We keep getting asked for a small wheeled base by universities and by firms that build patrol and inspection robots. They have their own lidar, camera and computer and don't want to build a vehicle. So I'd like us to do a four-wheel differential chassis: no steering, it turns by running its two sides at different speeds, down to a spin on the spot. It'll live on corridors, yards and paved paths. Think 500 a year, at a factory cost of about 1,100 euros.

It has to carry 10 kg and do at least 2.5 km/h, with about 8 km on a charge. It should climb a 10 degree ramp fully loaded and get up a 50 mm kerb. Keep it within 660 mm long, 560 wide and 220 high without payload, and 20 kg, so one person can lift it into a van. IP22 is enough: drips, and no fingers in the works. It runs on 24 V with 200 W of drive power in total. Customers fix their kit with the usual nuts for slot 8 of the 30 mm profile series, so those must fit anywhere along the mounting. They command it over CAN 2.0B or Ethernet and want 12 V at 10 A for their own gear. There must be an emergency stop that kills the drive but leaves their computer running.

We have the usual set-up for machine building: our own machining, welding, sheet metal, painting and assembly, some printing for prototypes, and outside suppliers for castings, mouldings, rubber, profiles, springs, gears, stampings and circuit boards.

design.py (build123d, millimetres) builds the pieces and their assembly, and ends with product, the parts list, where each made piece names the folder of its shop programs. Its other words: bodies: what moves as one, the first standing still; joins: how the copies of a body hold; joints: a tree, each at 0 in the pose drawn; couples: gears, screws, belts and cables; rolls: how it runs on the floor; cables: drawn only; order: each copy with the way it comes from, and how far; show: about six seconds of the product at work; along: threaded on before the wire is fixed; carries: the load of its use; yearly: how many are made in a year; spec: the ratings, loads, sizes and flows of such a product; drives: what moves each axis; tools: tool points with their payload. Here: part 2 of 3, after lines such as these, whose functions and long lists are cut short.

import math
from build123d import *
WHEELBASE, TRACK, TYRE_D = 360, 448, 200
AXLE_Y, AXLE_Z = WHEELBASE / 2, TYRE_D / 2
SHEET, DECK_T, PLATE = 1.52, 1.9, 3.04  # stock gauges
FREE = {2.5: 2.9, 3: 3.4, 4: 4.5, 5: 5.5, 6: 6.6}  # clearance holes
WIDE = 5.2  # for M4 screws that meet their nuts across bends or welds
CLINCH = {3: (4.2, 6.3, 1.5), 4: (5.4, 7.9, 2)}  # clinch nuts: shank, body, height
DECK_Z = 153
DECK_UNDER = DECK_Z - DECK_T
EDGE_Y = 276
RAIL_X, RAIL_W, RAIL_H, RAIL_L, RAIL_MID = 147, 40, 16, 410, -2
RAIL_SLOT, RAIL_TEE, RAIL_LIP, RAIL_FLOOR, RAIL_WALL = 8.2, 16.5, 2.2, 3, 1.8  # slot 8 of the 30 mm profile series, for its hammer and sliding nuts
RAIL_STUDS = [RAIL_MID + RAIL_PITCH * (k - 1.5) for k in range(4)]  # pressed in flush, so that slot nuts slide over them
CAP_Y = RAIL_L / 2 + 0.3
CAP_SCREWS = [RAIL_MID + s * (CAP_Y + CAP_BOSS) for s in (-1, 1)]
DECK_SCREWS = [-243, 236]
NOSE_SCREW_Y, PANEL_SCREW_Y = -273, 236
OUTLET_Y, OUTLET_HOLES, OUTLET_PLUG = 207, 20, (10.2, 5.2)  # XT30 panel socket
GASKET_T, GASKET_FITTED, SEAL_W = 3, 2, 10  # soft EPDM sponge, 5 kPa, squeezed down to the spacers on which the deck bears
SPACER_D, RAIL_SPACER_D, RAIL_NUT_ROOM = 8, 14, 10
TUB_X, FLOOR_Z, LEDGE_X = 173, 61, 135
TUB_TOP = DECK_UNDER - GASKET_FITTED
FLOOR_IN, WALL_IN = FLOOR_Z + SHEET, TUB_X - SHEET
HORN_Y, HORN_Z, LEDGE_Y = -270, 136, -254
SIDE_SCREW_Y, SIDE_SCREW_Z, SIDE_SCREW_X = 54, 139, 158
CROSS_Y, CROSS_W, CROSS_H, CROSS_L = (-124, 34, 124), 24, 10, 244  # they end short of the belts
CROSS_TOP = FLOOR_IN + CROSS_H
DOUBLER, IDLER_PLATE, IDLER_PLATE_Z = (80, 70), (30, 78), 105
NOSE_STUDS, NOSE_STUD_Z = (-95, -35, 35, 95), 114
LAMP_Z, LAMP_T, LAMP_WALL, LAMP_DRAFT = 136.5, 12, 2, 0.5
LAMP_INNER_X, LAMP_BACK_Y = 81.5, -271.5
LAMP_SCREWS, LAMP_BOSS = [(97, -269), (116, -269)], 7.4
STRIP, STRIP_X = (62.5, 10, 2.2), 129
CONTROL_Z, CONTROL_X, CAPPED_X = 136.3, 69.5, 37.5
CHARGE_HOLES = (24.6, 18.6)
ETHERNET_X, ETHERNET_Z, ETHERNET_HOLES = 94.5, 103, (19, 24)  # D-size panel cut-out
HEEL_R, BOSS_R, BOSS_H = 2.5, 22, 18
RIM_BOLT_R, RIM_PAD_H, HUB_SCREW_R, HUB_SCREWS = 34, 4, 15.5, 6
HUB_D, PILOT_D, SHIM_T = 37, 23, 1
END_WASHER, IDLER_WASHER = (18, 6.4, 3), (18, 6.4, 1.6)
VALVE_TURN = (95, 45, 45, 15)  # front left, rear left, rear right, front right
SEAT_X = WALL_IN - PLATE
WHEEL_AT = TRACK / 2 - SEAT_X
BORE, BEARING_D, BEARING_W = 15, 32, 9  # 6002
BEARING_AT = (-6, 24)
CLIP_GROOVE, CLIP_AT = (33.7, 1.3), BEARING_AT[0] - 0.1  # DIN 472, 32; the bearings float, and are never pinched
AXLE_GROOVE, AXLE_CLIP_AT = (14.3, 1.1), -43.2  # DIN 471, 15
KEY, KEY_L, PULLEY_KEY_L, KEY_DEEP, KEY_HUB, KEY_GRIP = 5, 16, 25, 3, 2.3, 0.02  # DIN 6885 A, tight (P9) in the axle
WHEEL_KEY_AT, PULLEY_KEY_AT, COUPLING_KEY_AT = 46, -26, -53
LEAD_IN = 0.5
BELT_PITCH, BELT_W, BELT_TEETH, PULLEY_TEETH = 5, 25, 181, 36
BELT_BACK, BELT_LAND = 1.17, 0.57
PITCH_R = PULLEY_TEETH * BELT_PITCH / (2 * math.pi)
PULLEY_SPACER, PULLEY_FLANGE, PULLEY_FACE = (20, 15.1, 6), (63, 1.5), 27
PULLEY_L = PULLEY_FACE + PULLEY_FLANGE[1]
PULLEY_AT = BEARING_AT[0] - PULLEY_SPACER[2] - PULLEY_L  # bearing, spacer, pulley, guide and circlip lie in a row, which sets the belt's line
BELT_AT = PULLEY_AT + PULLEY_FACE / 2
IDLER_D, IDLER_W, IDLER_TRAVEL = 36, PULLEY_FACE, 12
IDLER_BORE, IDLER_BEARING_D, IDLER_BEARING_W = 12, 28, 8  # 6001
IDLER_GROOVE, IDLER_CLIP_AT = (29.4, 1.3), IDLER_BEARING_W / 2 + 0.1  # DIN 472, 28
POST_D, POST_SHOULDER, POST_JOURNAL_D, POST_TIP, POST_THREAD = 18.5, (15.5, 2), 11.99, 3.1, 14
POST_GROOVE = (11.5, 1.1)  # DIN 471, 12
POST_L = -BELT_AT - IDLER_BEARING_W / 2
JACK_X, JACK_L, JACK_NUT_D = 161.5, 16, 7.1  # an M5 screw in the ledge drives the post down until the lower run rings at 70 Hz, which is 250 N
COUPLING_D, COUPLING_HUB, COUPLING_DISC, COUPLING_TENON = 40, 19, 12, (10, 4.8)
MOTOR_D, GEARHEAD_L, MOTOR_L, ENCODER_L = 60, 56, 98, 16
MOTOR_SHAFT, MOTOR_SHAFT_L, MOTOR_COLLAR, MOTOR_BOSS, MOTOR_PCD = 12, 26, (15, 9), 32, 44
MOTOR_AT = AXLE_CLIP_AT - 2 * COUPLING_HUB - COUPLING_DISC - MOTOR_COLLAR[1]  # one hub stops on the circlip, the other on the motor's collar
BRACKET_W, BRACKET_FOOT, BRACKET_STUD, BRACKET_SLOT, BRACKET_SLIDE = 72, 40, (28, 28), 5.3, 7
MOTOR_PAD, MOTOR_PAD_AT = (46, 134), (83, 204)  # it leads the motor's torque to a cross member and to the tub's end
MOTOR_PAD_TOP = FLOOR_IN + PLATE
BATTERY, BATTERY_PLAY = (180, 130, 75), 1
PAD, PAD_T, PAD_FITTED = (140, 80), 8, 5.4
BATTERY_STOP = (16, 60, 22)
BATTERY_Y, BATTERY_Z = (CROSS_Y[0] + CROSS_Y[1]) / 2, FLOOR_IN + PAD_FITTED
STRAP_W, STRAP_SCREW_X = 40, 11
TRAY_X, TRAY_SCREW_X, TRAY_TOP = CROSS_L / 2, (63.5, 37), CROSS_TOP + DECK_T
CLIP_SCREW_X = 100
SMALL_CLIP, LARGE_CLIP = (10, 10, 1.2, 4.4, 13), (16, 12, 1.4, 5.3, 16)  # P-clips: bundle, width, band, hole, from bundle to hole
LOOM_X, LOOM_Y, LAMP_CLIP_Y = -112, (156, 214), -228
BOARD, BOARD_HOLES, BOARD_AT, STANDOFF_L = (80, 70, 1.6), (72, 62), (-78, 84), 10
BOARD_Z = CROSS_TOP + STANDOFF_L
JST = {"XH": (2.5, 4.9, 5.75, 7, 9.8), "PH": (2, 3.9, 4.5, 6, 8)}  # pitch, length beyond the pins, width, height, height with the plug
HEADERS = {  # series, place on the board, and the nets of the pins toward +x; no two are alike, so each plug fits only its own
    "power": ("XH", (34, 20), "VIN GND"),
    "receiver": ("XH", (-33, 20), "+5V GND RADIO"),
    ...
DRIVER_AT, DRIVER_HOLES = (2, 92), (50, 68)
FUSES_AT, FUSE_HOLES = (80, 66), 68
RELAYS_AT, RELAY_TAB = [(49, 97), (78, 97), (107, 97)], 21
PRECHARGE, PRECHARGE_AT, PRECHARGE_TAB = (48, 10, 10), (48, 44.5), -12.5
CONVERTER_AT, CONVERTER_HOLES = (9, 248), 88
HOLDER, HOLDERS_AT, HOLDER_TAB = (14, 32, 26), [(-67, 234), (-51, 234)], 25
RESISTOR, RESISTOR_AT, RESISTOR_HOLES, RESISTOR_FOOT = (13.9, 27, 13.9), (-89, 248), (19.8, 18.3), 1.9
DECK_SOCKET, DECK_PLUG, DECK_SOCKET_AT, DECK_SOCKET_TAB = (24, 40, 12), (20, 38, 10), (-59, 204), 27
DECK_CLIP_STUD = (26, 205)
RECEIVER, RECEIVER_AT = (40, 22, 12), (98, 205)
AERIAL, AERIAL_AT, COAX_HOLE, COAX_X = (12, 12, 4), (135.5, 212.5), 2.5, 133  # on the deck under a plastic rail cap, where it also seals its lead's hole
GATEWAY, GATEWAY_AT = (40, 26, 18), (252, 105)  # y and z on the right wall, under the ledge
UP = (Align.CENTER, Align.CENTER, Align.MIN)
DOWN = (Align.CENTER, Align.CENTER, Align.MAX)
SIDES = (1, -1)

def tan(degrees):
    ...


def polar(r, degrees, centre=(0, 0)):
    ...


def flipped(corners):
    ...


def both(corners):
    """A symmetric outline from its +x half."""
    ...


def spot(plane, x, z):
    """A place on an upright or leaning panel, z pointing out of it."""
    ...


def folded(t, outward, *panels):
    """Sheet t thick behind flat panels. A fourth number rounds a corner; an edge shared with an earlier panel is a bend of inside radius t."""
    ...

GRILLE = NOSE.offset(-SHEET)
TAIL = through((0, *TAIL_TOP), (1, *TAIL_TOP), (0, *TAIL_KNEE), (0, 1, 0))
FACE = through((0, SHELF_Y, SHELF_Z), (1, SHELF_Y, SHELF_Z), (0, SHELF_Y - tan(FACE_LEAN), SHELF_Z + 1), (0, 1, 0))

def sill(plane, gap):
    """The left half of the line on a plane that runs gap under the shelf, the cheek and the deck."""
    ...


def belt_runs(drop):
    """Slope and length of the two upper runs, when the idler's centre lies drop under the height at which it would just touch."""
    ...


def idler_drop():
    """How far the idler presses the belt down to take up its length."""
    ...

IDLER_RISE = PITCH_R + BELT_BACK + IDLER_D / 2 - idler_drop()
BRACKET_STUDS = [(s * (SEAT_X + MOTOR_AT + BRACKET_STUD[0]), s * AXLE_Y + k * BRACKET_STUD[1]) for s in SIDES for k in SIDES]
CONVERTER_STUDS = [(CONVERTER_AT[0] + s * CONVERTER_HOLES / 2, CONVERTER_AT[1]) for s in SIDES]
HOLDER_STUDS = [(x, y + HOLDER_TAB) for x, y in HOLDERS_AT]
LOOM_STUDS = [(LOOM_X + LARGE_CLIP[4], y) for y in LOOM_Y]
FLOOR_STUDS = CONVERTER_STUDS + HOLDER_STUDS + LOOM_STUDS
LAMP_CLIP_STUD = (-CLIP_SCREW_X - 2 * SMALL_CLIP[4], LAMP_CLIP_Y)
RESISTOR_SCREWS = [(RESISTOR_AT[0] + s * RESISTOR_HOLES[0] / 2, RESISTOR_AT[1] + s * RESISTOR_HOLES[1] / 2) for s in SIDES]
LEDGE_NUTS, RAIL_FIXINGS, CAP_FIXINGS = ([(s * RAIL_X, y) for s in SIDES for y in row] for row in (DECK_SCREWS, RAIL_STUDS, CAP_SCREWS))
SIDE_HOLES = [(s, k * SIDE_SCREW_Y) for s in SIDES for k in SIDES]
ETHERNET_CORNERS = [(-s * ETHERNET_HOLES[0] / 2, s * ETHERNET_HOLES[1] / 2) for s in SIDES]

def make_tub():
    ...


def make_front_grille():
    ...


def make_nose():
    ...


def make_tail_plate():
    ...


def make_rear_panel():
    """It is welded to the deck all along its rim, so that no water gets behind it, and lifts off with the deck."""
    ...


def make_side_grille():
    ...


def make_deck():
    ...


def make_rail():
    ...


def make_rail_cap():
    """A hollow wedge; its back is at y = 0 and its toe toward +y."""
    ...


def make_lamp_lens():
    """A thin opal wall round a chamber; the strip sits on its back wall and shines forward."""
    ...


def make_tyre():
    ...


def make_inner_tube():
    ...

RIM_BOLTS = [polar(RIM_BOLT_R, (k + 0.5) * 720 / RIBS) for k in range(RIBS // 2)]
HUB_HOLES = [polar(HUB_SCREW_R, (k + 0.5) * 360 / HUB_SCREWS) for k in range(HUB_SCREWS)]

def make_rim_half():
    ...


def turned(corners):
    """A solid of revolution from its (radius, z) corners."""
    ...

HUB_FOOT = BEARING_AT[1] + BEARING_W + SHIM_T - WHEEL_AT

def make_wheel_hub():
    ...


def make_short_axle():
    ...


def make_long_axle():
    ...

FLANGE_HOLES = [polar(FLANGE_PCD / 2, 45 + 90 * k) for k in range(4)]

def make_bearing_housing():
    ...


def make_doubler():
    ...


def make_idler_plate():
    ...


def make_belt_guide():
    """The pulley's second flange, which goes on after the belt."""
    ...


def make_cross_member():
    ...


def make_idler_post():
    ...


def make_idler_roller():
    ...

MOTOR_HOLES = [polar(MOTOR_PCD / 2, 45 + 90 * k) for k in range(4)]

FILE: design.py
def make_motor_bracket():
    """The gearhead seats on z = 0. Two flared slots lead it along the studs into the coupling, and their ends stop it."""
    x, floor, r = BRACKET_W / 2, MOTOR_PAD_TOP - AXLE_Z, MOTOR_D / 2
    upright = both([(x, floor, 0), (x, -r / 2, 0, 10), (r - 4, r, 0, 8)])
    with BuildPart() as bracket:
        add(folded(PLATE, (0, 0, -1), upright, both([(x, floor, 0), (x, floor, BRACKET_FOOT, 2)])))
        with Locations((0, 0, PLATE)):
            Hole(MOTOR_BOSS / 2 + 0.15, PLATE)
            with Locations(*MOTOR_HOLES):
                Hole(FREE[5] / 2, PLATE)
        with BuildSketch(Plane.XZ.offset(-floor)), Locations(*[(s * BRACKET_STUD[1], BRACKET_FOOT) for s in SIDES]):
            SlotOverall(2 * (BRACKET_FOOT - BRACKET_STUD[0]) + 5, BRACKET_SLOT, rotation=90)
            Polygon(*both([(BRACKET_SLOT / 2, -BRACKET_SLIDE), (BRACKET_SLOT / 2 + 1.2, 1)]), align=None)
        extrude(amount=-PLATE, mode=Mode.SUBTRACT)
    return bracket.part


def make_motor_pad():
    with BuildPart() as pad:
        with BuildSketch():
            with Locations(MOTOR_PAD_AT):
                RectangleRounded(*MOTOR_PAD, 4)
            with Locations(*BRACKET_STUDS[:2]):
                Circle(BRACKET_SLOT / 2, mode=Mode.SUBTRACT)
        extrude(amount=PLATE)
    return pad.part


STRAP_SCREWS = [(s * STRAP_SCREW_X, y) for y in CROSS_Y[:2] for s in SIDES]
TRAY_SCREWS = [(s * x, y) for x, y in zip(TRAY_SCREW_X, CROSS_Y[1:]) for s in SIDES]
CLIP_SCREWS = [(s * x, y) for x, y in zip((CLIP_SCREW_X, CLIP_SCREW_X, TRAY_SCREW_X[0]), CROSS_Y) for s in SIDES]
MEMBER_NUTS = STRAP_SCREWS + TRAY_SCREWS + CLIP_SCREWS
STANDOFFS = [(x + i * w / 2, y + k * h / 2) for (x, y), (w, h) in ((BOARD_AT, BOARD_HOLES), (DRIVER_AT, DRIVER_HOLES)) for i in SIDES for k in SIDES]
TRAY_STUDS = [*[(FUSES_AT[0] + s * FUSE_HOLES / 2, FUSES_AT[1]) for s in SIDES], *[(x, y + RELAY_TAB) for x, y in RELAYS_AT], (PRECHARGE_AT[0], PRECHARGE_AT[1] + PRECHARGE_TAB)]


def make_battery_strap():
    x, leg, top, foot = STRAP_W / 2, BATTERY[1] / 2 + BATTERY_PLAY + SHEET, BATTERY_Z + BATTERY[2] + SHEET, CROSS_TOP + SHEET
    toe = BATTERY_Y - CROSS_Y[0] + 9
    legs = [both([(x, s * leg, top), (x, s * leg, foot)]) for s in SIDES]
    feet = [both([(x, s * leg, foot), (x, s * toe, foot, 3)]) for s in SIDES]
    with BuildPart() as strap:
        add(folded(SHEET, (0, 0, 1), both([(x, -leg, top), (x, leg, top)]), *legs, *feet))
        with Locations(*[(x, y - BATTERY_Y, foot) for x, y in STRAP_SCREWS]):
            Hole(WIDE / 2, SHEET)
    return strap.part


def make_battery_stop():
    """An angle whose foot reaches under the battery, toward -x."""
    foot, y, height = BATTERY_STOP[0], BATTERY_STOP[1] / 2, BATTERY_STOP[2]
    heel = [(0, -y, 0), (0, y, 0)]
    with BuildPart() as stop:
        add(folded(SHEET, (0, 0, -1), [*heel, (-foot, y, 0, 2), (-foot, -y, 0, 2)], [*heel, (0, y, height, 4), (0, -y, height, 4)]))
    return stop.part


def make_battery_pad():
    with BuildPart() as pad:
        with BuildSketch():
            RectangleRounded(*PAD, 5)
        extrude(amount=PAD_T)
    return pad.part


def make_tray():
    front, rear, notch = CROSS_Y[1] - 9, CROSS_Y[2] + 10, STRAP_W / 2 + 2
    with BuildPart() as tray:
        with BuildSketch() as plan:
            Polygon(*both([(notch, front + 22), (notch, front), (TRAY_X, front), (TRAY_X, rear)]), align=None)
            fillet(plan.vertices(), 3)
            for holes, d in ((TRAY_SCREWS + CLIP_SCREWS[2:], WIDE), (STANDOFFS, CLINCH[3][0]), (TRAY_STUDS, 4)):
                with Locations(*holes):
                    Circle(d / 2, mode=Mode.SUBTRACT)
        extrude(amount=DECK_T)
    return tray.part


def make_deck_gasket():
    with BuildPart() as gasket:
        with BuildSketch():
            with Locations((0, (LEDGE_Y + EDGE_Y) / 2)):
                RectangleRounded(2 * (RAIL_X - LEDGE_X), EDGE_Y - LEDGE_Y, 2)
            for row, d in ((DECK_SCREWS + CAP_SCREWS, SPACER_D), (RAIL_STUDS, RAIL_SPACER_D + 1)):
                with Locations(*[(0, y) for y in row]):
                    Circle(d / 2, mode=Mode.SUBTRACT)
        extrude(amount=GASKET_T)
    return gasket.part


def make_control_board():
    with BuildPart() as board:
        with BuildSketch():
            RectangleRounded(*BOARD[:2], 2)
            with GridLocations(*BOARD_HOLES, 2, 2):
                Circle(3.2 / 2, mode=Mode.SUBTRACT)
        extrude(amount=BOARD[2])
    return board.part


# ---------------------------------------------------------------- bought units


def ring(outside, inside, height, z=0):
    with BuildPart() as body:
        with BuildSketch(Plane.XY.offset(z)):
            Circle(outside / 2)
            Circle(inside / 2, mode=Mode.SUBTRACT)
        extrude(amount=height)
    return body.part


def make_inner_ring(bore, outside, width):
    r, race = bore / 2, (bore + 0.32 * (outside - bore)) / 2
    return turned([(r + 0.3, 0), (race, 0), (race, width), (r + 0.3, width), (r, width - 0.3), (r, 0.3)])


def make_outer_ring(bore, outside, width):
    r, seal, race = outside / 2, (bore + 0.32 * (outside - bore)) / 2 + 0.1, outside / 2 - 0.15 * (outside - bore)
    return turned([(seal, 0.3), (race, 0.3), (race, 0), (r - 0.3, 0), (r, 0.3), (r, width - 0.3), (r - 0.3, width), (race, width), (race, width - 0.3), (seal, width - 0.3)])


def make_circlip(groove, width, lug, t):
    """width and lug count outward from the groove on a shaft, inward (negative) in a bore."""
    with BuildPart() as clip:
        with BuildSketch():
            Circle(groove / 2 + max(width, 0))
            Circle(groove / 2 + min(width, 0), mode=Mode.SUBTRACT)
            eyes = [polar(groove / 2 + lug * 0.55, 270 + s * 100 * abs(lug) / groove) for s in SIDES]
            with Locations(*eyes):
                Circle(abs(lug) * 0.44)
                Circle(abs(lug) * 0.22, mode=Mode.SUBTRACT)
            Rectangle(2 * abs(eyes[0][0]) - 0.7 * abs(lug), 2 * groove, align=(Align.CENTER, Align.MAX), mode=Mode.SUBTRACT)
        extrude(amount=t)
    return clip.part


def make_tail_seal():
    """Sponge tape under the rear edges of deck, cheeks and shelf, which the tail's edge presses into."""
    with BuildPart() as seal:
        for plane in (TAIL.offset(-0.2 - depth) for depth in (0, SEAL_W)):
            upper, lower = ([*flipped(half)[::-1], *half] for half in (sill(plane, 0), sill(plane, GASKET_T)))
            with BuildSketch(plane):
                Polygon(*[tuple(plane.to_local_coords(Vector(p)))[:2] for p in upper + lower[::-1]], align=None)
        loft(ruled=True)
    return seal.part


def make_key(length):
    with BuildPart() as key:
        with BuildSketch():
            SlotOverall(length, KEY)
        extrude(amount=KEY)
    return key.part


def keyed_bore(bore, key, key_depth, length):
    """Upward from z = 0, with a lead-in at both ends."""
    r = bore / 2
    with BuildPart() as hole:
        add(turned([(0, 0), (r + LEAD_IN, 0), (r, LEAD_IN), (r, length - LEAD_IN), (r + LEAD_IN, length), (0, length)]))
        Box(r + key_depth, key, length, align=(Align.MIN, Align.CENTER, Align.MIN))
    return hole.part


def make_pulley():
    tip, depth = PITCH_R - BELT_LAND, 2.16
    with BuildPart() as pulley:
        with BuildSketch():
            Circle(tip)
            with PolarLocations(tip, PULLEY_TEETH):
                SlotOverall(2 * depth, 3.1, mode=Mode.SUBTRACT)
        extrude(amount=PULLEY_FACE)
        with Locations((0, 0, PULLEY_FACE)):
            Cylinder(PULLEY_FLANGE[0] / 2, PULLEY_FLANGE[1], align=UP)
        add(keyed_bore(BORE, KEY, KEY_HUB, PULLEY_L), mode=Mode.SUBTRACT)
    return pulley.part


def make_belt():
    slope, run = belt_runs(idler_drop())
    lean, wrap = math.degrees(slope), IDLER_D / 2 + BELT_BACK
    arcs = [((AXLE_Y, 0), PITCH_R, -90, 180 + lean, run), ((0, IDLER_RISE), -wrap, 90 + lean, -2 * lean, run), ((-AXLE_Y, 0), PITCH_R, 90 - lean, 180 + lean, WHEELBASE)]

    def point(s, out):
        """So far along the pitch line from under the first pulley, and so far outside it."""
        for centre, r, start, sweep, straight in arcs:
            if s < r * math.radians(sweep):
                return polar(r + out, start + math.degrees(s / r), centre)
            s -= r * math.radians(sweep)
            if s < straight:
                return polar(s, start + sweep + 90, polar(r + out, start + sweep, centre))
            s -= straight

    tooth = [(-1.5, 0), (-0.8, 1.9), (0.8, 1.9), (1.5, 0)]
    with BuildPart() as belt:
        with BuildLine() as back:
            bows = [ThreePointArc(*[polar(r + BELT_BACK, start + sweep * k / 2, centre) for k in range(3)]) for centre, r, start, sweep, _ in arcs]
            for a, b in zip(bows, bows[1:] + bows[:1]):
                Line(a @ 1, b @ 0)
        teeth = Wire.make_polygon([point((k + 0.5) * BELT_PITCH + u, -BELT_LAND - h) for k in range(BELT_TEETH) for u, h in tooth])
        extrude(Face(back.wire(), [teeth]).moved(Pos(0, 0, -BELT_W / 2)), amount=BELT_W, dir=(0, 0, 1))
    return belt.part


def make_coupling_hub(bore, key, key_depth, tenon_turn):
    """The tenon rises from z = 0."""
    with BuildPart() as hub:
        with BuildSketch():
            Circle(COUPLING_D / 2)
            Rectangle(COUPLING_TENON[0], COUPLING_D, rotation=tenon_turn, mode=Mode.INTERSECT)
        extrude(amount=COUPLING_TENON[1])
        chamfer(hub.edges().group_by(Axis.Z)[-1].filter_by(GeomType.LINE), LEAD_IN)
        Cylinder(COUPLING_D / 2, COUPLING_HUB, align=DOWN)
        chamfer(hub.edges().group_by(Axis.Z)[0], 0.8)
        with Locations((0, 0, -COUPLING_HUB)):
            add(keyed_bore(bore, key, key_depth, COUPLING_HUB + COUPLING_TENON[1] + 2 * LEAD_IN), mode=Mode.SUBTRACT)
        with Locations(Plane((0, 0, -COUPLING_HUB / 2), z_dir=(1, 0, 0))):
            Cylinder(5 / 2, COUPLING_D, align=UP, mode=Mode.SUBTRACT)
    return hub.part


def make_coupling_disc():
    width, depth = COUPLING_TENON[0] + 0.05, COUPLING_TENON[1] + 0.2
    with BuildPart() as disc:
        Cylinder(COUPLING_D / 2, COUPLING_DISC, align=UP)
        Box(COUPLING_D, width, depth, align=UP, mode=Mode.SUBTRACT)
        with Locations((0, 0, COUPLING_DISC)):
            Box(width, COUPLING_D, depth, align=DOWN, mode=Mode.SUBTRACT)
    return disc.part


MOTOR_LEAD_AT, ENCODER_AT, LEAD_ANGLE, PLUG_H = -GEARHEAD_L - MOTOR_L + 12, -GEARHEAD_L - MOTOR_L - ENCODER_L / 2, 150, 5


def lead_place(z):
    return Plane((*polar(MOTOR_D / 2 + 2, LEAD_ANGLE), z), x_dir=(0, 0, 1), z_dir=(*polar(1, LEAD_ANGLE), 0)).location


def make_gearhead():
    with BuildPart() as head:
        Cylinder(MOTOR_D / 2, GEARHEAD_L, align=DOWN)
        chamfer(head.edges().filter_by(GeomType.CIRCLE), 0.8)
        Cylinder(MOTOR_BOSS / 2, 4, align=UP)
        with Locations(*MOTOR_HOLES):
            Hole(5 / 2, 10)
        Hole(MOTOR_COLLAR[0] / 2 + 0.04, 12)
    return head.part


def make_motor():
    with BuildPart() as motor:
        with Locations((0, 0, -GEARHEAD_L)):
            Cylinder(MOTOR_D / 2 - 1, MOTOR_L, align=DOWN)
        fillet(motor.edges().group_by(Axis.Z)[0], 2)
        with Locations(lead_place(MOTOR_LEAD_AT)):
            Box(15, 9, 5, align=DOWN)  # keyed socket
            Box(13, 7, PLUG_H, align=UP)  # and its plug
    return motor.part


def make_encoder():
    with BuildPart() as encoder:
        with Locations((0, 0, ENCODER_AT)):
            Cylinder(MOTOR_D / 2 - 5, ENCODER_L)
        fillet(encoder.edges().group_by(Axis.Z)[0], 3)
        with Locations(lead_place(ENCODER_AT)):
            Box(6, 12, 10, align=DOWN)  # keyed socket
            Box(4.5, 10.5, PLUG_H, align=UP)  # and its plug
    return encoder.part


def make_motor_shaft():
    with BuildPart() as shaft:
        with Locations((0, 0, MOTOR_SHAFT_L)):
            Cylinder(MOTOR_SHAFT / 2 - 0.01, MOTOR_SHAFT_L + 11.5, align=DOWN)
        chamfer(shaft.edges().group_by(Axis.Z)[-1], LEAD_IN)
        with Locations((0, 0, MOTOR_COLLAR[1])):
            Cylinder(MOTOR_COLLAR[0] / 2, MOTOR_COLLAR[1] + 11.5, align=DOWN)
        with BuildSketch(Plane.YZ), Locations((0, MOTOR_SHAFT_L - 8.5)):
            SlotOverall(14, 4, rotation=90)
        extrude(amount=MOTOR_SHAFT / 2 + 1.5)
    return shaft.part


def block(size, r, posts=(), post=(5, 5), ears=None):
    """A cased unit on z = 0 with rounded corners, terminal posts on top, and perhaps a base plate: (length, width, thickness, hole pitch, hole)."""
    with BuildPart() as unit:
        with BuildSketch():
            RectangleRounded(*size[:2], r)
        extrude(amount=size[2])
        if posts:
            with Locations(*[(x, y, size[2]) for x, y in posts]):
                Cylinder(post[0] / 2, post[1], align=UP)
        if ears:
            with BuildSketch():
                RectangleRounded(*ears[:2], 3)
                with GridLocations(ears[3], 0, 2, 1):
                    Circle(ears[4] / 2, mode=Mode.SUBTRACT)
            extrude(amount=ears[2])
    return unit.part


BATTERY_PLUG = (BATTERY[0] / 2 + 6, 30, 55)


def make_battery():
    with BuildPart() as battery:
        Box(*BATTERY, align=UP)
        fillet(battery.edges(), 4)
        with Locations(BATTERY_PLUG):  # XT60 socket with its angled plug, whose leads leave rearward, clear of the belt
            Box(13, 20, 16, align=(Align.CENTER, Align.MAX, Align.CENTER))
    return battery.part


FUSE_POSTS = {"feed": (21, -6), "minus": (21, 8), "drive": (8, 10), "charge": (-4, 10), "button": (-16, 10)}
RELAY_TABS = {"30": (0, -8), "87": (0, 8), "87a": (0, 0), "85": (-9, 0), "86": (9, 0)}
CONVERTER_POSTS = {"in+": (-32, 22), "in-": (-32, 10), "out-": (-32, -10), "out+": (-32, -22)}
HOLDER_POSTS = {"in": (0, -12), "out": (0, 12)}
PRECHARGE_POSTS = {"in": (18, 0), "out": (-18, 0)}
DRIVER_POSTS = {"left": (-14, 24), "minus": (-4.5, 24), "plus": (4.5, 24), "right": (14, 24)}
FUSES_H, RELAY_H, CONVERTER_H, DRIVER_H, POST_H = 16, 25, 22, 14, 5


def make_fuse_block():
    with BuildPart() as fuses:
        add(block((56, 30, FUSES_H), 2, FUSE_POSTS.values(), ears=(80, 14, 3, FUSE_HOLES, FREE[4])))
        with Locations(*[(x, -4, FUSES_H) for x, _ in list(FUSE_POSTS.values())[2:]]):
            Box(5, 19, 9, align=UP)  # blade fuses
    return fuses.part


def make_relay():
    with BuildPart() as relay:
        add(block((28, 28, RELAY_H), 2))
        with Locations(*[(x, y, RELAY_H) for x, y in RELAY_TABS.values()]):
            Box(7.5, 3, POST_H, align=UP)  # tabs with their receptacles
        with BuildSketch(), Locations((0, RELAY_TAB)):
            RectangleRounded(14, 16, 1)
            Circle(FREE[4] / 2, mode=Mode.SUBTRACT)
        extrude(amount=2)
    return relay.part


def make_fuse_holder():
    with BuildPart() as holder:
        add(block(HOLDER, 2, HOLDER_POSTS.values()))
        with BuildSketch(), Locations((0, HOLDER_TAB)):
            RectangleRounded(HOLDER[0], 20, 2)
            Circle(FREE[5] / 2, mode=Mode.SUBTRACT)
        extrude(amount=3)
    return holder.part


def make_precharge_resistor():
    with BuildPart() as resistor:
        add(block(PRECHARGE, 1, PRECHARGE_POSTS.values()))
        with BuildSketch(), Locations((0, PRECHARGE_TAB)):
            RectangleRounded(14, 16, 1)
            Circle(FREE[4] / 2, mode=Mode.SUBTRACT)
        extrude(amount=2)
    return resistor.part


def make_deck_socket():
    """With its plug, which draws out toward -x."""
    with BuildPart() as socket:
        add(block(DECK_SOCKET, 1))
        with Locations((-DECK_SOCKET[0] / 2, 0, DECK_SOCKET[2] / 2)):
            Box(*DECK_PLUG, align=(Align.MAX, Align.CENTER, Align.CENTER))
            with Locations((0, 0, DECK_PLUG[2] / 2)):
                Box(DECK_PLUG[0], 6, 3, align=UP)  # latch
        with BuildSketch(), Locations((0, DECK_SOCKET_TAB)):
            RectangleRounded(14, 16, 1)
            Circle(FREE[4] / 2, mode=Mode.SUBTRACT)
        extrude(amount=2)
    return socket.part


RESISTOR_LUG = 24.5


def make_brake_resistor():
    with BuildPart() as resistor:
        Box(*RESISTOR, align=UP)
        chamfer(resistor.edges().filter_by(Axis.Y).group_by(Axis.Z)[-1], 3)
        with BuildSketch(), Locations(*[(s * RESISTOR_HOLES[0] / 2, s * RESISTOR_HOLES[1] / 2) for s in SIDES]):
            RectangleRounded(7.6, 8.7, 0.8)
            Circle(3.2 / 2, mode=Mode.SUBTRACT)
        extrude(amount=RESISTOR_FOOT)
        with Locations(Plane.XZ.shift_origin((0, 0, RESISTOR[2] / 2))):
            Cylinder(1.5, 2 * RESISTOR_LUG)
    return resistor.part


def legs(clip):
    """Height of a P-clip's two legs."""
    return 2 * clip[2] + 0.2


def make_p_clip(bundle, width, t, hole, reach):
    r, b = bundle / 2 + t / 2, 1 + t / 2  # to the middle of the band: the loop, the upper leg's bend
    zl, zu, tip = r + t / 2, 1.5 * t + 0.2, reach + width / 2
    fall = math.asin((zl - zu - b) / (r + b))
    xb = (r + b) * math.cos(fall)
    deg = math.degrees(fall)
    with BuildPart() as band:
        with BuildLine(Plane.XZ) as path:
            Line((tip, t / 2), (0, t / 2))
            CenterArc((0, zl), r, -90, -270 - deg)
            CenterArc((xb, zu + b), b, 180 - deg, 90 + deg)
            Line((xb, zu), (tip, zu))
        with BuildSketch(Plane(origin=(tip, 0, t / 2), x_dir=(0, 1, 0), z_dir=(-1, 0, 0))):
            Rectangle(width, t)
        sweep(path=path.line)
        with Locations((reach, 0)):
            Cylinder(hole / 2, 10, mode=Mode.SUBTRACT)
        fillet(band.edges().filter_by(Axis.Z).group_by(Axis.X)[-1], 0.4 * width)  # the legs' rounded ends
    return band.part


def make_converter():
    with BuildPart() as converter:
        add(block((74, 54, CONVERTER_H), 3, CONVERTER_POSTS.values(), (8, POST_H), (102, 16, 3, CONVERTER_HOLES, 6)))
        with Locations((0, 0, CONVERTER_H)), GridLocations(7, 0, 8, 1):
            Box(4, 54, 6, align=DOWN, mode=Mode.SUBTRACT)
    return converter.part


def make_driver_sink():
    with BuildPart() as sink:
        with BuildSketch():
            RectangleRounded(60, 76, 2)
            with GridLocations(*DRIVER_HOLES, 2, 2):
                Circle(FREE[3] / 2, mode=Mode.SUBTRACT)
        extrude(amount=2)
        with GridLocations(44, 0, 2, 1):
            Box(2, 50, 24, align=UP)
        with GridLocations(52, 8, 2, 7):
            Box(8, 2, 24, align=UP)
    return sink.part


def make_driver_board():
    with BuildPart() as board:
        with Locations((0, 0, 2)):
            Box(41, 68, 3, align=UP)
            with Locations((0, DRIVER_POSTS["left"][1])):
                Box(39, 12, DRIVER_H - 2, align=UP)
            with Locations((0, -29)):
                Box(20, 7, DRIVER_H - 2, align=UP)
            with GridLocations(20, 0, 2, 1):
                Cylinder(8, 20, align=UP)
        with Locations(*[(x, y, DRIVER_H) for x, y in DRIVER_POSTS.values()]):
            Cylinder(3, POST_H, align=UP)
    return board.part


def make_receiver():
    return block(RECEIVER, 2)


def make_aerial():
    return block(AERIAL, 1)


def make_ethernet_module():
    return block(GATEWAY, 2)


def make_header(name):
    series, _, nets = HEADERS[name]
    pitch, ends, width, height, mated = JST[series]
    length = pitch * (len(nets.split()) - 1) + ends
    with BuildPart() as header:
        Box(length, width, height, align=UP)
        Box(length - 1.8, width - 1.6, mated, align=UP)
    return header.part


def make_led_strip():
    """Its adhesive back is z = 0."""
    with BuildPart() as strip:
        Box(*STRIP, align=UP)
    return strip.part


BUTTON_DEEP, BUTTON_TRAVEL, STOP_TRAVEL, TAB_L = 22, 2.5, 3.5, 5
STOP_H, SOCKET_CAP_H = 18.5, 13.5  # pressed home, the stop still stands above the caps beside it, so a palm works it


def switch_body(corners):
    with BuildPart() as body:
        add(turned(corners))
        with Locations((0, 0, -BUTTON_DEEP)), GridLocations(8, 6, 2, 2):
            Box(0.6, 2.8, TAB_L, align=DOWN)
    return body.part


def make_power_switch():
    return switch_body([(0, -BUTTON_DEEP), (8.5, -BUTTON_DEEP), (8.5, -12), (9.5, -12), (9.5, 0), (11.5, 0), (11.5, 0.8), (10.2, 2), (8.5, 2), (8.5, 0.5), (6.6, 0.5), (6.6, -3), (0, -3)])


def make_power_button():
    return turned([(0, -3 + BUTTON_TRAVEL), (6.5, -3 + BUTTON_TRAVEL), (6.5, 2), (6.2, 2.3), (0, 2.3)])


def make_stop_switch():
    return switch_body([(0, -BUTTON_DEEP), (7.5, -BUTTON_DEEP), (7.5, -9), (8, -9), (8, 0), (11, 0), (11, 3), (10, 4), (6.1, 4), (6.1, -5), (0, -5)])


def make_stop_head():
    with BuildPart() as head:
        add(turned([(0, -1), (6, -1), (6, 4 + STOP_TRAVEL), (13, 4 + STOP_TRAVEL), (13, STOP_H), (0, STOP_H)]))
        fillet(head.edges().group_by(Axis.Z)[-1], 3)
        with BuildSketch(Plane.XY.offset(STOP_H)):
            for start in (0, 120, 240):
                SlotArc(Edge.make_circle(8, start_angle=start, end_angle=start + 80), 1.4)
        extrude(amount=-0.4, mode=Mode.SUBTRACT)
    return head.part


def make_capped_socket():
    return turned([(0, -12), (6, -12), (6, 0), (8, 0), (8, 3), (6, 3), (6, 11), (4.2, 11), (4.2, 4), (0, 4)])


def make_socket_cap():
    with BuildPart() as cap:
        add(turned([(6, 3.5), (8.5, 3.5), (8.5, 8.5), (7.8, 8.5), (7.8, 9.5), (8.5, 9.5), (8.5, SOCKET_CAP_H - 1), (7.5, SOCKET_CAP_H), (0, SOCKET_CAP_H), (0, 11), (6, 11)]))
        with Locations((0, 0, 3.5)), PolarLocations(8.7, 16):
            Cylinder(0.7, 5, align=UP, mode=Mode.SUBTRACT)
    return cap.part


CHARGE_FLANGE, CHARGE_DEEP, ETHERNET_FLANGE, ETHERNET_FRAME, ETHERNET_DEEP, OUTLET_FLANGE, OUTLET_DEEP = 3, 12, 2.2, 3, 24, 4.2, 9


def make_charge_socket():
    with BuildPart() as socket:
        with BuildSketch():
            RectangleRounded(33, 27, 3.5)
            with GridLocations(*CHARGE_HOLES, 2, 2):
                Circle(3.2 / 2, mode=Mode.SUBTRACT)
        extrude(amount=CHARGE_FLANGE)
        add(turned([(0, -CHARGE_DEEP), (9, -CHARGE_DEEP), (9, 0), (11, 0), (11, 10), (10.2, 10), (10.2, 16.5), (8.5, 16.5), (8.5, 10), (0, 10)]))
        with PolarLocations(4.4, 3):
            add(ring(5.4, 2.6, 5.5, 10))
    return socket.part


def make_ethernet_shell():
    with BuildPart() as shell:
        with BuildSketch():
            RectangleRounded(26, 31, 3.5)
            with Locations(*ETHERNET_CORNERS):
                Circle(3.2 / 2, mode=Mode.SUBTRACT)
        extrude(amount=ETHERNET_FLANGE)
        Cylinder(23.6 / 2, SHEET, align=DOWN)
        Cylinder(20.6 / 2, ETHERNET_DEEP, align=DOWN)
        Hole(19 / 2)
    return shell.part


def make_ethernet_frame():
    """It lies behind the tail, and takes the socket's screws"""
    with BuildPart() as frame:
        with BuildSketch():
            RectangleRounded(26, 30, 3)
            Circle(21 / 2, mode=Mode.SUBTRACT)
            with Locations(*ETHERNET_CORNERS):
                Circle(3 / 2, mode=Mode.SUBTRACT)
        extrude(amount=ETHERNET_FRAME)
    return frame.part


def make_ethernet_insert():
    with BuildPart() as insert:
        with Locations((0, 0, ETHERNET_FLANGE)):
            Cylinder(19 / 2, ETHERNET_DEEP + ETHERNET_FLANGE, align=DOWN)
            with Locations((0, 11, 0)):
                Box(5.5, 6, 2.5, align=UP)  # release tab
        with BuildSketch(Plane.XY.offset(ETHERNET_FLANGE)):  # RJ45
            Polygon(*both([(5.9, -4), (5.9, 3), (3, 3), (3, 4.5), (2, 4.5), (2, 5.5)]), align=None)
        extrude(amount=-13, mode=Mode.SUBTRACT)
    return insert.part


def make_outlet():
    with BuildPart() as outlet:
        with BuildSketch():
            RectangleRounded(26, 13, 5)
        extrude(amount=1.5)
        add(block((21, 10, 10), 1.5))
        with GridLocations(OUTLET_HOLES, 0, 2, 1):
            Cylinder(2.8, OUTLET_FLANGE, align=UP)
            Cylinder(3 / 2, OUTLET_FLANGE, align=UP, mode=Mode.SUBTRACT)
        Box(*OUTLET_PLUG, OUTLET_DEEP, align=DOWN)
        with Locations((0, 0, 10)), GridLocations(5, 0, 2, 1):
            Hole(2.6 / 2, 6)
    return outlet.part


# ---------------------------------------------------------------- fasteners

KEYS = {3: 2, 4: 2.5, 5: 3, 6: 4}  # hexagon sockets of button heads

def screw(d, length, head, key):
    """head: (radius, z) corners from the rim of its underside to the rim of its top."""
    top = head[-1][1]
    with BuildPart() as body:
        add(turned([(0, -length), (0.39 * d, -length), (d / 2, 0.11 * d - length), (d / 2, 0), *head, (0, top)]))
        if key:
            with BuildSketch(Plane.XY.offset(top)):
                RegularPolygon(key / 2, 6, major_radius=False)
            extrude(amount=-0.55 * top, mode=Mode.SUBTRACT)
    return body.part


def make_button_screw(d, length, flange=0):
    r, h = {3: 2.85, 4: 3.8, 5: 4.75, 6: 5.25}[d], 0.55 * d
    rim = [(flange / 2, 0), (flange / 2, 0.3 * h), (0.95 * r, 0.35 * h)] if flange else [(r, 0), (r, 0.15 * h), (0.9 * r, 0.42 * h)]
    return screw(d, length, [*rim, (0.7 * r, 0.76 * h), (0.46 * r, h)], KEYS[d])


def make_cap_screw(d, length):
    r = (1.5 * d + 1) / 2
    return screw(d, length, [(r, 0), (r, 0.9 * d), (0.9 * r, d)], d - 1)


def make_tapping_screw():
    with BuildPart() as body:
        add(turned([(0, -9.5), (0.3, -9.5), (1.45, -7.2), (1.45, 0), (2.75, 0), (2.75, 1.4), (1.8, 2.4), (0, 2.4)]))
        with Locations((0, 0, 2.4)), PolarLocations(0, 2, angular_range=180):
            Box(3, 0.7, 1.4, align=DOWN, mode=Mode.SUBTRACT)
    return body.part


def make_set_screw(length):
    with BuildPart() as body:
        add(turned([(0, -length), (1.9, -length), (2.5, 0.6 - length), (2.5, 0), (0, 0)]))
        with BuildSketch():
            RegularPolygon(2.5 / 2, 6, major_radius=False)
        extrude(amount=-2.3, mode=Mode.SUBTRACT)
    return body.part


def make_nut(d, flats, height, flange=0, collar=0):
    with BuildPart() as nut:
        with BuildSketch():
            RegularPolygon(flats / 2, 6, major_radius=False)
        extrude(amount=height)
        if flange:
            Cylinder(flange / 2, 1, align=UP)
        if collar:
            Cylinder(flats / 2 - 0.4, height + collar, align=UP)
        Hole(d / 2)
    return nut.part


def make_clinch_nut(d):
    shank, body, height = CLINCH[d]
    return turned([(d / 2, -0.9), (shank / 2, -0.9), (shank / 2, 0), (body / 2, 0), (body / 2, height), (d / 2, height)])


def make_stud(d, length, flange=0):
    foot = [(flange / 2, 0), (flange / 2, 1), (d / 2, 1)] if flange else [(d / 2, 0)]
    return turned([(0, 0), *foot, (d / 2, length - 0.12 * d), (0.38 * d, length), (0, length)])


# ---------------------------------------------------------------- places

OVER = Rot(180, 0, 0)
X, Y, Z = Vector(1, 0, 0), Vector(0, 1, 0), Vector(0, 0, 1)


def up(z):
    return Pos(0, 0, z)


def level(points, z, turn=Location()):
    return [Pos(x, y, z) * turn for x, y in points]


def outward(side, x, y, z):
    """A place on one side: z points away from the body and y up."""
    return Plane((side * x, y, z), x_dir=(0, side, 0), z_dir=(side, 0, 0)).location


WHEELS = {"front left": (1, -AXLE_Y), "rear left": (1, AXLE_Y), "rear right": (-1, AXLE_Y), "front right": (-1, -AXLE_Y)}
SEATS = [outward(side, SEAT_X, y, AXLE_Z) for side, y in WHEELS.values()]
AXLES = [seat * Rot(0, 0, turn) for seat, turn in zip(SEATS, VALVE_TURN)]
HUBS = [place * up(WHEEL_AT) for place in AXLES]
DRIVEN, MOTORS = AXLES[1::2], [seat * up(MOTOR_AT) for seat in SEATS[1::2]]
POSTS = [outward(side, SEAT_X, 0, AXLE_Z + IDLER_RISE) * OVER for side in SIDES]
AXLE_HUBS = [place * up(AXLE_CLIP_AT - COUPLING_HUB) * OVER for place in DRIVEN]
MOTOR_HUBS = [place * up(AXLE_CLIP_AT - COUPLING_HUB - COUPLING_DISC) for place in DRIVEN]
KEY_FLOOR = BORE / 2 - KEY_DEEP
LENSES = [up(LAMP_Z), up(LAMP_Z + LAMP_T) * Rot(0, 180, 0)]
LAMP_BACK = Plane((STRIP_X, LAMP_BACK_Y - LAMP_WALL, 0), x_dir=X, z_dir=(0, -1, -tan(LAMP_DRAFT)))  # the chamber's back wall, which looks forward
STRIPS = [lens * spot(LAMP_BACK, STRIP_X, LAMP_T / 2) for lens in LENSES]
RECEIVER_PLACE, DECK_SOCKET_PLACE = level((RECEIVER_AT, DECK_SOCKET_AT), DECK_UNDER, OVER)
GATEWAY_PLACE = Plane((-WALL_IN, *GATEWAY_AT), x_dir=Y, z_dir=X).location
DECK_STUDS = [(DECK_SOCKET_AT[0], DECK_SOCKET_AT[1] - DECK_SOCKET_TAB), DECK_CLIP_STUD]
POWER, STOP, CHARGE = (spot(FACE, x, CONTROL_Z) for x in (CONTROL_X, 0, -CONTROL_X))
CAPPED = [spot(FACE, side * CAPPED_X, CONTROL_Z) for side in SIDES]
ETHERNET = spot(TAIL, ETHERNET_X, ETHERNET_Z)
BEHIND = up(-SHEET) * OVER
CHARGE_SCREWS = [CHARGE * Pos(i * CHARGE_HOLES[0] / 2, k * CHARGE_HOLES[1] / 2) for i in SIDES for k in SIDES]
ETHERNET_SCREWS = [ETHERNET * Pos(corner) for corner in ETHERNET_CORNERS]
NOSE_FIXINGS = [spot(GRILLE, x, NOSE_STUD_Z) for x in NOSE_STUDS]
SIDE_FOOT = [(s * SIDE_SCREW_X, y) for s, y in SIDE_HOLES]
MIDDLE_SCREWS = [(0, NOSE_SCREW_Y), (0, PANEL_SCREW_Y)]
BOARD_TOP = BOARD_Z + BOARD[2]
IDLER_FIXINGS = [outward(side, TUB_X, 0, AXLE_Z + IDLER_RISE) for side in SIDES]
CLIP_FEET = [  # where the small clips are fixed: beside the battery, behind the tray, behind the right lamp and under the deck
    *[Pos(x, y, TRAY_TOP if y > 0 else CROSS_TOP) * Rot(0, 0, turn) for (x, y), turn in zip(CLIP_SCREWS, (180, 0, 180, 0, -90, -90))],
    Pos(*LAMP_CLIP_STUD, FLOOR_IN) * Rot(0, 0, 180), Pos(*DECK_CLIP_STUD, DECK_UNDER) * OVER * Rot(0, 0, 90)]
CLIPS = [foot * Pos(-SMALL_CLIP[4], 0) for foot in CLIP_FEET]
LOOM_CLIPS = level([(LOOM_X, y) for y in LOOM_Y], FLOOR_IN)


def radial(z, r):
    return Plane((r, 0, z), x_dir=Z, z_dir=X).location


if __name__ == "__main__":
    side_grille, rail, cap, lens, gasket, member, doubler = make_side_grille(), make_rail(), make_rail_cap(), make_lamp_lens(), make_deck_gasket(), make_cross_member(), make_doubler()
    tyre, tube, rim, hub, housing = make_tyre(), make_inner_tube(), make_rim_half(), make_wheel_hub(), make_bearing_housing()
    short_axle, long_axle, post, roller, bracket = make_short_axle(), make_long_axle(), make_idler_post(), make_idler_roller(), make_motor_bracket()
    inner_ring, outer_ring = (make(BORE, BEARING_D, BEARING_W) for make in (make_inner_ring, make_outer_ring))
    idler_inner, idler_outer = (make(IDLER_BORE, IDLER_BEARING_D, IDLER_BEARING_W) for make in (make_inner_ring, make_outer_ring))
    bore_clip, shaft_clip = make_circlip(CLIP_GROOVE[0], -3.2, -5.4, 1.2), make_circlip(POST_GROOVE[0], 1.8, 3.3, 1)
    roller_clip = make_circlip(IDLER_GROOVE[0], -2.9, -4.8, 1.2)
    axle_clip, pulley_spacer, guide = make_circlip(AXLE_GROOVE[0], 2.2, 3.6, 1), ring(*PULLEY_SPACER), make_belt_guide()
    key, pulley_key, pulley, belt, disc = make_key(KEY_L), make_key(PULLEY_KEY_L), make_pulley(), make_belt(), make_coupling_disc()
    axle_hub, motor_hub = make_coupling_hub(BORE, KEY, KEY_HUB, 0), make_coupling_hub(MOTOR_SHAFT, 4, 1.8, 90)
    set_screw, jack_screw, jack_nut = make_set_screw(6), make_set_screw(JACK_L), ring(JACK_NUT_D, 5, JACK_L)
    gearhead, motor, encoder, motor_shaft = make_gearhead(), make_motor(), make_encoder(), make_motor_shaft()
    relay, holder, strip, socket, socket_cap = make_relay(), make_fuse_holder(), make_led_strip(), make_capped_socket(), make_socket_cap()
    headers = {name: Pos(*BOARD_AT, BOARD_TOP) * Pos(at) for name, (_, at, _) in HEADERS.items()}
    m3x5, m3x6, m3x10, m3x16 = (make_button_screw(3, length) for length in (5, 6, 10, 16))
    m4x6, m4x8 = make_button_screw(4, 6), make_button_screw(4, 8)
    rim_bolt, idler_screw, end_screw = make_button_screw(5, 16), make_button_screw(6, 16), make_button_screw(6, 16, 13.6)
    motor_screw, housing_screw, tapping, rail_nut = make_button_screw(5, 12), make_cap_screw(6, 14), make_tapping_screw(), make_nut(4, 7, 3.2, collar=1.8)
    nut3, nut4, nut5, lock_nut, socket_nut = make_nut(3, 5.5, 2.4, collar=1.6), make_nut(4, 7, 4.6, 10), make_nut(5, 8, 5, 11.8), make_nut(5, 8, 4.7, collar=1.5), make_nut(12, 15, 3)
    clinch3, clinch4, standoff = make_clinch_nut(3), make_clinch_nut(4), ring(CLINCH[3][0], 3, STANDOFF_L)
    stud4, stud5, rail_stud, pad_stud = make_stud(4, 12), make_stud(5, 12), make_stud(4, 15), make_stud(5, 15)
    weld_stud, deck_stud = make_stud(4, 8, 5.5), make_stud(4, 10)
    end_washer, idler_washer, shim = ring(*END_WASHER), ring(*IDLER_WASHER), ring(21, BORE, SHIM_T)
    idler_plate, battery_stop, motor_pad = make_idler_plate(), make_battery_stop(), make_motor_pad()
    cable_clip, loom_clip = make_p_clip(*SMALL_CLIP), make_p_clip(*LARGE_CLIP)
    spacer, rail_spacer = (ring(d, 4.3, GASKET_FITTED) for d in (SPACER_D, RAIL_SPACER_D))
    assembly = Compound(children=[
        make_tub(),  # Tub-1
        make_front_grille(),  # Front grille-1
        make_tail_plate(),  # Tail plate-1
        *[Pos(0, y, FLOOR_IN) * member for y in CROSS_Y],  # Cross member
        *[seat * doubler for seat in SEATS],  # Doubler
        *[outward(side, SEAT_X, 0, IDLER_PLATE_Z) * idler_plate for side in SIDES],  # Idler plate
        *[Pos(0, BATTERY_Y, FLOOR_IN) * Rot(0, 0, turn) * Pos(BATTERY[0] / 2 + BATTERY_PLAY + SHEET, 0) * battery_stop for turn in (0, 180)],  # Battery stop
        *[Rot(0, 0, turn) * side_grille for turn in (0, 180)],  # Side grille
        make_nose(),  # Nose-1
        make_rear_panel(),  # Rear panel-1
        make_deck(),  # Deck-1
        *[Pos(side * RAIL_X, 0, TUB_TOP) * gasket for side in SIDES],  # Deck gasket
        make_tail_seal(),  # Tail seal-1
        *[place * spacer for place in level(LEDGE_NUTS, TUB_TOP)],  # Deck spacer
        *[place * rail_spacer for place in level(RAIL_FIXINGS, TUB_TOP)],  # Rail spacer
        *[Pos(side * RAIL_X, RAIL_MID, DECK_Z) * rail for side in SIDES],  # Rail
        *[Pos(side * RAIL_X, RAIL_MID + end * CAP_Y, DECK_Z) * Rot(0, 0, 90 - 90 * end) * cap for side in SIDES for end in SIDES],  # Rail cap
        *[place * lens for place in LENSES],  # Lamp lens
        *[place * strip for place in STRIPS],  # LED strip
        *[place * tyre for place in HUBS],  # Tyre
        *[place * tube for place in HUBS],  # Inner tube
        *[place * turn * rim for place in HUBS for turn in (Location(), OVER)],  # Rim half
        *[place * hub for place in HUBS],  # Wheel hub
        *[place * Pos(x, y, RIM_PAD_H) * rim_bolt for place in HUBS for x, y in RIM_BOLTS],  # Rim bolt
        *[place * Pos(x, y, -RIM_PAD_H) * OVER * lock_nut for place in HUBS for x, y in RIM_BOLTS],  # Rim nut
        *[place * Pos(x, y, BOSS_H) * m3x10 for place in HUBS for x, y in HUB_HOLES],  # Hub screw
        *[place * up(BOSS_H) * end_washer for place in HUBS],  # End washer
        *[place * up(BOSS_H + END_WASHER[2]) * end_screw for place in HUBS],  # End screw
        *[place * up(HUB_FOOT - SHIM_T) * shim for place in HUBS],  # Shim
        *[place * short_axle for place in AXLES[::2]],  # Short axle
        *[place * long_axle for place in DRIVEN],  # Long axle
        *[seat * housing for seat in SEATS],  # Bearing housing
        *[seat * up(z) * inner_ring for seat in SEATS for z in BEARING_AT],  # Bearing inner ring
        *[seat * up(z) * outer_ring for seat in SEATS for z in BEARING_AT],  # Bearing outer ring
        *[seat * up(CLIP_AT - CLIP_GROOVE[1]) * bore_clip for seat in SEATS],  # Bore circlip
        *[seat * Pos(x, y, PLATE + SHEET) * housing_screw for seat in SEATS for x, y in FLANGE_HOLES],  # Housing screw
        *[place * radial(WHEEL_KEY_AT, KEY_FLOOR) * key for place in AXLES],  # Key
        *[place * radial(COUPLING_KEY_AT, KEY_FLOOR) * key for place in DRIVEN],  # Key
        *[place * radial(PULLEY_KEY_AT, KEY_FLOOR) * pulley_key for place in AXLES],  # Pulley key
        *[place * up(PULLEY_AT + PULLEY_L) * pulley_spacer for place in AXLES],  # Pulley spacer
        *[place * up(PULLEY_AT) * pulley for place in AXLES],  # Pulley
        *[outward(side, SEAT_X + BELT_AT, 0, AXLE_Z) * belt for side in SIDES],  # Belt
        *[place * up(PULLEY_AT - SHEET) * guide for place in AXLES],  # Belt guide
        *[place * up(AXLE_CLIP_AT) * axle_clip for place in AXLES],  # Axle circlip
        *[place * radial(-COUPLING_HUB / 2, KEY_FLOOR + KEY + 6) * set_screw for place in AXLE_HUBS],  # Set screw
        *[place * radial(-COUPLING_HUB / 2, MOTOR_SHAFT / 2 + 1.5 + 6) * set_screw for place in MOTOR_HUBS],  # Set screw
        *[place * post for place in POSTS],  # Idler post
        *[place * up(POST_L + IDLER_BEARING_W / 2) * roller for place in POSTS],  # Idler roller
        *[place * up(POST_L) * idler_inner for place in POSTS],  # Idler inner ring
        *[place * up(POST_L) * idler_outer for place in POSTS],  # Idler outer ring
        *[place * up(POST_L + IDLER_BEARING_W) * shaft_clip for place in POSTS],  # Shaft circlip
        *[place * up(POST_L + IDLER_BEARING_W / 2 + IDLER_CLIP_AT + 0.1) * roller_clip for place in POSTS],  # Roller circlip
        *[place * idler_washer for place in IDLER_FIXINGS],  # Idler washer
        *[place * up(IDLER_WASHER[2]) * idler_screw for place in IDLER_FIXINGS],  # Idler screw
        *[Pos(side * JACK_X, 0, TUB_TOP) * OVER * jack_nut for side in SIDES],  # Jack nut
        *[Pos(side * JACK_X, 0, AXLE_Z + IDLER_RISE + POST_D / 2 + JACK_L) * jack_screw for side in SIDES],  # Jack screw
        *[place * axle_hub for place in AXLE_HUBS],  # Axle coupling hub
        *[place * motor_hub for place in MOTOR_HUBS],  # Motor coupling hub
        *[place * disc for place in MOTOR_HUBS],  # Coupling disc
        *[place * bracket for place in MOTORS],  # Motor bracket
        *[up(FLOOR_IN) * Rot(0, 0, turn) * motor_pad for turn in (0, 180)],  # Motor pad
        *[place * gearhead for place in MOTORS],  # Gearhead
        *[place * motor for place in MOTORS],  # Motor
        *[place * encoder for place in MOTORS],  # Encoder
        *[place * up(MOTOR_AT) * motor_shaft for place in DRIVEN],  # Motor shaft
        *[place * Pos(x, y, PLATE) * motor_screw for place in MOTORS for x, y in MOTOR_HOLES],  # Motor screw
        *[place * pad_stud for place in level(BRACKET_STUDS, FLOOR_Z)],  # Motor stud
        *[place * stud5 for place in level(FLOOR_STUDS, FLOOR_Z)],  # Floor stud
        Pos(*LAMP_CLIP_STUD, FLOOR_Z) * stud4,  # Clip stud-1
        *[place * nut5 for place in level(BRACKET_STUDS, MOTOR_PAD_TOP + PLATE) + level(CONVERTER_STUDS + HOLDER_STUDS, FLOOR_IN + 3) + level(LOOM_STUDS, FLOOR_IN + legs(LARGE_CLIP))],  # Floor nut
        Pos(0, BATTERY_Y, FLOOR_IN) * make_battery_pad(),  # Battery pad-1
        Pos(0, BATTERY_Y, BATTERY_Z) * make_battery(),  # Battery-1
        Pos(0, BATTERY_Y) * make_battery_strap(),  # Battery strap-1
        up(CROSS_TOP) * make_tray(),  # Tray-1
        *[place * standoff for place in level(STANDOFFS, CROSS_TOP)],  # Standoff
        *[place * stud4 for place in level(TRAY_STUDS, CROSS_TOP)],  # Tray stud
        Pos(*BOARD_AT, BOARD_Z) * make_control_board(),  # Control board-1
        headers["power"] * make_header("power"),  # Power header-1
        headers["receiver"] * make_header("receiver"),  # Receiver header-1
        headers["left encoder"] * make_header("left encoder"),  # Left encoder header-1
        headers["driver"] * make_header("driver"),  # Driver header-1
        headers["panel"] * make_header("panel"),  # Panel header-1
        headers["lamps"] * make_header("lamps"),  # Lamps header-1
        headers["can"] * make_header("can"),  # Can header-1
        headers["right encoder"] * make_header("right encoder"),  # Right encoder header-1
        headers["gateway"] * make_header("gateway"),  # Gateway header-1
        headers["relay"] * make_header("relay"),  # Relay header-1
        Pos(*DRIVER_AT, BOARD_Z) * make_driver_sink(),  # Driver heat sink-1
        Pos(*DRIVER_AT, BOARD_Z) * make_driver_board(),  # Motor driver-1
        *[place * m3x6 for place in level(STANDOFFS[:4], BOARD_TOP) + level(STANDOFFS[4:], BOARD_Z + 2)],  # Board screw
        Pos(*FUSES_AT, TRAY_TOP) * make_fuse_block(),  # Fuse block-1
        *[place * relay for place in level(RELAYS_AT, TRAY_TOP)],  # Relay
        Pos(*PRECHARGE_AT, TRAY_TOP) * make_precharge_resistor(),  # Precharge resistor-1
        Pos(*CONVERTER_AT, FLOOR_IN) * make_converter(),  # Converter-1
        Pos(*HOLDERS_AT[0], FLOOR_IN) * holder,  # Fuse holder-1
        Pos(*HOLDERS_AT[1], FLOOR_IN) * holder,  # Outlet fuse holder-1
        Pos(*RESISTOR_AT, FLOOR_IN) * make_brake_resistor(),  # Brake resistor-1
        *[place * clinch3 for place in level(RESISTOR_SCREWS, FLOOR_Z, OVER)],  # Resistor nut
        *[place * m3x5 for place in level(RESISTOR_SCREWS, FLOOR_IN + RESISTOR_FOOT)],  # Resistor screw
        DECK_SOCKET_PLACE * make_deck_socket(),  # Deck socket-1
        RECEIVER_PLACE * make_receiver(),  # Receiver-1
        Pos(*AERIAL_AT, DECK_Z) * make_aerial(),  # Aerial-1
        GATEWAY_PLACE * make_ethernet_module(),  # Ethernet module-1
        POWER * make_power_switch(),  # Power switch-1
        POWER * ring(17, 13.4, 1.5, 0.5),  # Power ring light-1
        POWER * make_power_button(),  # Power button-1
        POWER * BEHIND * make_nut(19, 22, 3),  # Power switch nut-1
        STOP * make_stop_switch(),  # Stop switch-1
        STOP * make_stop_head(),  # Stop button-1
        STOP * BEHIND * make_nut(16, 19, 3),  # Stop switch nut-1
        *[place * socket for place in CAPPED],  # Capped socket
        *[place * socket_cap for place in CAPPED],  # Socket cap
        *[place * BEHIND * socket_nut for place in CAPPED],  # Socket nut
        CHARGE * make_charge_socket(),  # Charge socket-1
        ETHERNET * make_ethernet_shell(),  # Ethernet socket-1
        ETHERNET * make_ethernet_insert(),  # Ethernet insert-1
        ETHERNET * up(-SHEET - ETHERNET_FRAME) * make_ethernet_frame(),  # Ethernet frame-1
        *[place * up(CHARGE_FLANGE) * m3x10 for place in CHARGE_SCREWS],  # Socket screw
        *[place * up(ETHERNET_FLANGE) * m3x10 for place in ETHERNET_SCREWS],  # Socket screw
        *[place * BEHIND * nut3 for place in CHARGE_SCREWS],  # Nut M3
        Pos(0, OUTLET_Y, DECK_Z) * make_outlet(),  # Payload outlet-1
        *[Pos(s * OUTLET_HOLES / 2, OUTLET_Y, DECK_UNDER) * OVER * m3x5 for s in SIDES],  # Outlet screw
        *[place * OVER * weld_stud for place in NOSE_FIXINGS],  # Nose stud
        *[place * deck_stud for place in level(DECK_STUDS, DECK_UNDER, OVER)],  # Deck stud
        *[place * BEHIND * nut4 for place in NOSE_FIXINGS],  # Flange nut
        *[place * nut4 for place in level(TRAY_STUDS[:2], TRAY_TOP + 3) + level(TRAY_STUDS[2:], TRAY_TOP + 2)],  # Flange nut
        *[foot * up(legs(SMALL_CLIP)) * nut4 for foot in CLIP_FEET[6:]],  # Flange nut
        *[place * nut4 for place in level(DECK_STUDS[:1], DECK_UNDER - 2, OVER)],  # Flange nut
        *[place * clinch3 for place in level(both(LAMP_SCREWS), LAMP_Z - SHEET, OVER)],  # Lamp nut
        *[place * m3x16 for place in level(both(LAMP_SCREWS), LAMP_Z + LAMP_T)],  # Lamp screw
        *[place * clinch4 for place in level(LEDGE_NUTS, TUB_TOP - SHEET, OVER)],  # Ledge nut
        *[outward(s, WALL_IN, y, SIDE_SCREW_Z) * OVER * clinch4 for s, y in SIDE_HOLES],  # Side nut
        *[place * clinch4 for place in level(SIDE_FOOT, FLOOR_IN)],  # Side nut
        *[place * clinch4 for place in level(MEMBER_NUTS, CROSS_TOP - SHEET, OVER)],  # Member nut
        *[place * clinch4 for place in level(MIDDLE_SCREWS, DECK_UNDER - SHEET, OVER)],  # Panel nut
        *[outward(s, TUB_X + SHEET, y, SIDE_SCREW_Z) * m4x6 for s, y in SIDE_HOLES],  # Side screw
        *[place * m4x6 for place in level(SIDE_FOOT, FLOOR_Z - SHEET, OVER)],  # Side screw
        *[place * m4x6 for place in level(STRAP_SCREWS, CROSS_TOP + SHEET) + level(TRAY_SCREWS, TRAY_TOP)],  # Member screw
        *[place * cable_clip for place in CLIPS],  # Cable clip
        *[place * loom_clip for place in LOOM_CLIPS],  # Loom clip
        *[foot * up(legs(SMALL_CLIP)) * m4x8 for foot in CLIP_FEET[:6]],  # Clip screw
        *[place * m4x8 for place in level(LEDGE_NUTS, DECK_Z)],  # Deck screw
        *[place * m4x6 for place in level(MIDDLE_SCREWS, DECK_Z)],  # Panel screw
        *[place * rail_stud for place in level(RAIL_FIXINGS, DECK_Z + RAIL_FLOOR, OVER)],  # Rail stud
        *[place * rail_nut for place in level(RAIL_FIXINGS, TUB_TOP, OVER)],  # Rail nut
        *[place * tapping for place in level(CAP_FIXINGS, DECK_UNDER, OVER)],  # Cap screw
    ])


# ---------------------------------------------------------------- the product


def made(folder, material, finish, **more):
    return {"folder": folder, "material": material, "finish": finish, **more}


def unit(name, material, finish, grams, *threads, **more):
    return {"bought": name, "material": material, "finish": finish, "grams": grams, **({"threads": list(threads)} if threads else {}), **more}


def thread(male, d, pitch, start, end):
    start, end = (list(p) if isinstance(p, tuple) else [0, 0, p] for p in (start, end))
    return {"male": male, "d": d, "pitch": pitch, "from": start, "to": end}


def some(name, first, last=None):
    """Copies first to last of a piece; with one number, all up to it."""
    return [f"{name}-{k}" for k in (range(first, last + 1) if last else range(1, first + 1))]


def share(name, count, k):
    """The k-th set of so many copies."""
    return some(name, count * (k - 1) + 1, count * k)


def put(copies, *moves):
    """A step of assembly; the moves lead from the place outward."""
    step = {"put": [copies] if isinstance(copies, str) else copies}
    if len(moves) == 1:
        return {**step, "from": list(moves[0].normalized()), "travel": moves[0].length}
    return {**step, "path": [list(move) for move in moves]} if moves else step


def group(name, steps, *moves):
    return [{"group": name, "steps": steps}, put("@" + name, *moves)]


def axis_of(place, axis=Z):
    return (place * Pos(axis)).position - place.position


STEEL, ALLOY, BLACK, WHITE = "steel DC01", "aluminium 5052-H32", "black paint", "#f3f4fa paint"
GEARMOTOR = "planetary gear motor 60 mm, brushed, 24 V 100 W, 36:1 gearbox, 80 rpm, 9 N m, with open-collector quadrature encoder and keyed sockets"
COUPLING = "Oldham coupling 40 x 50, keyed bores 15 and 12, 16 N m rated, 32 peak, 2 mm and 2 degrees of offset"
TYRE = "pneumatic tyre 200 x 50 (ETRTO 50-94) with inner tube and bent valve, 60 kg"
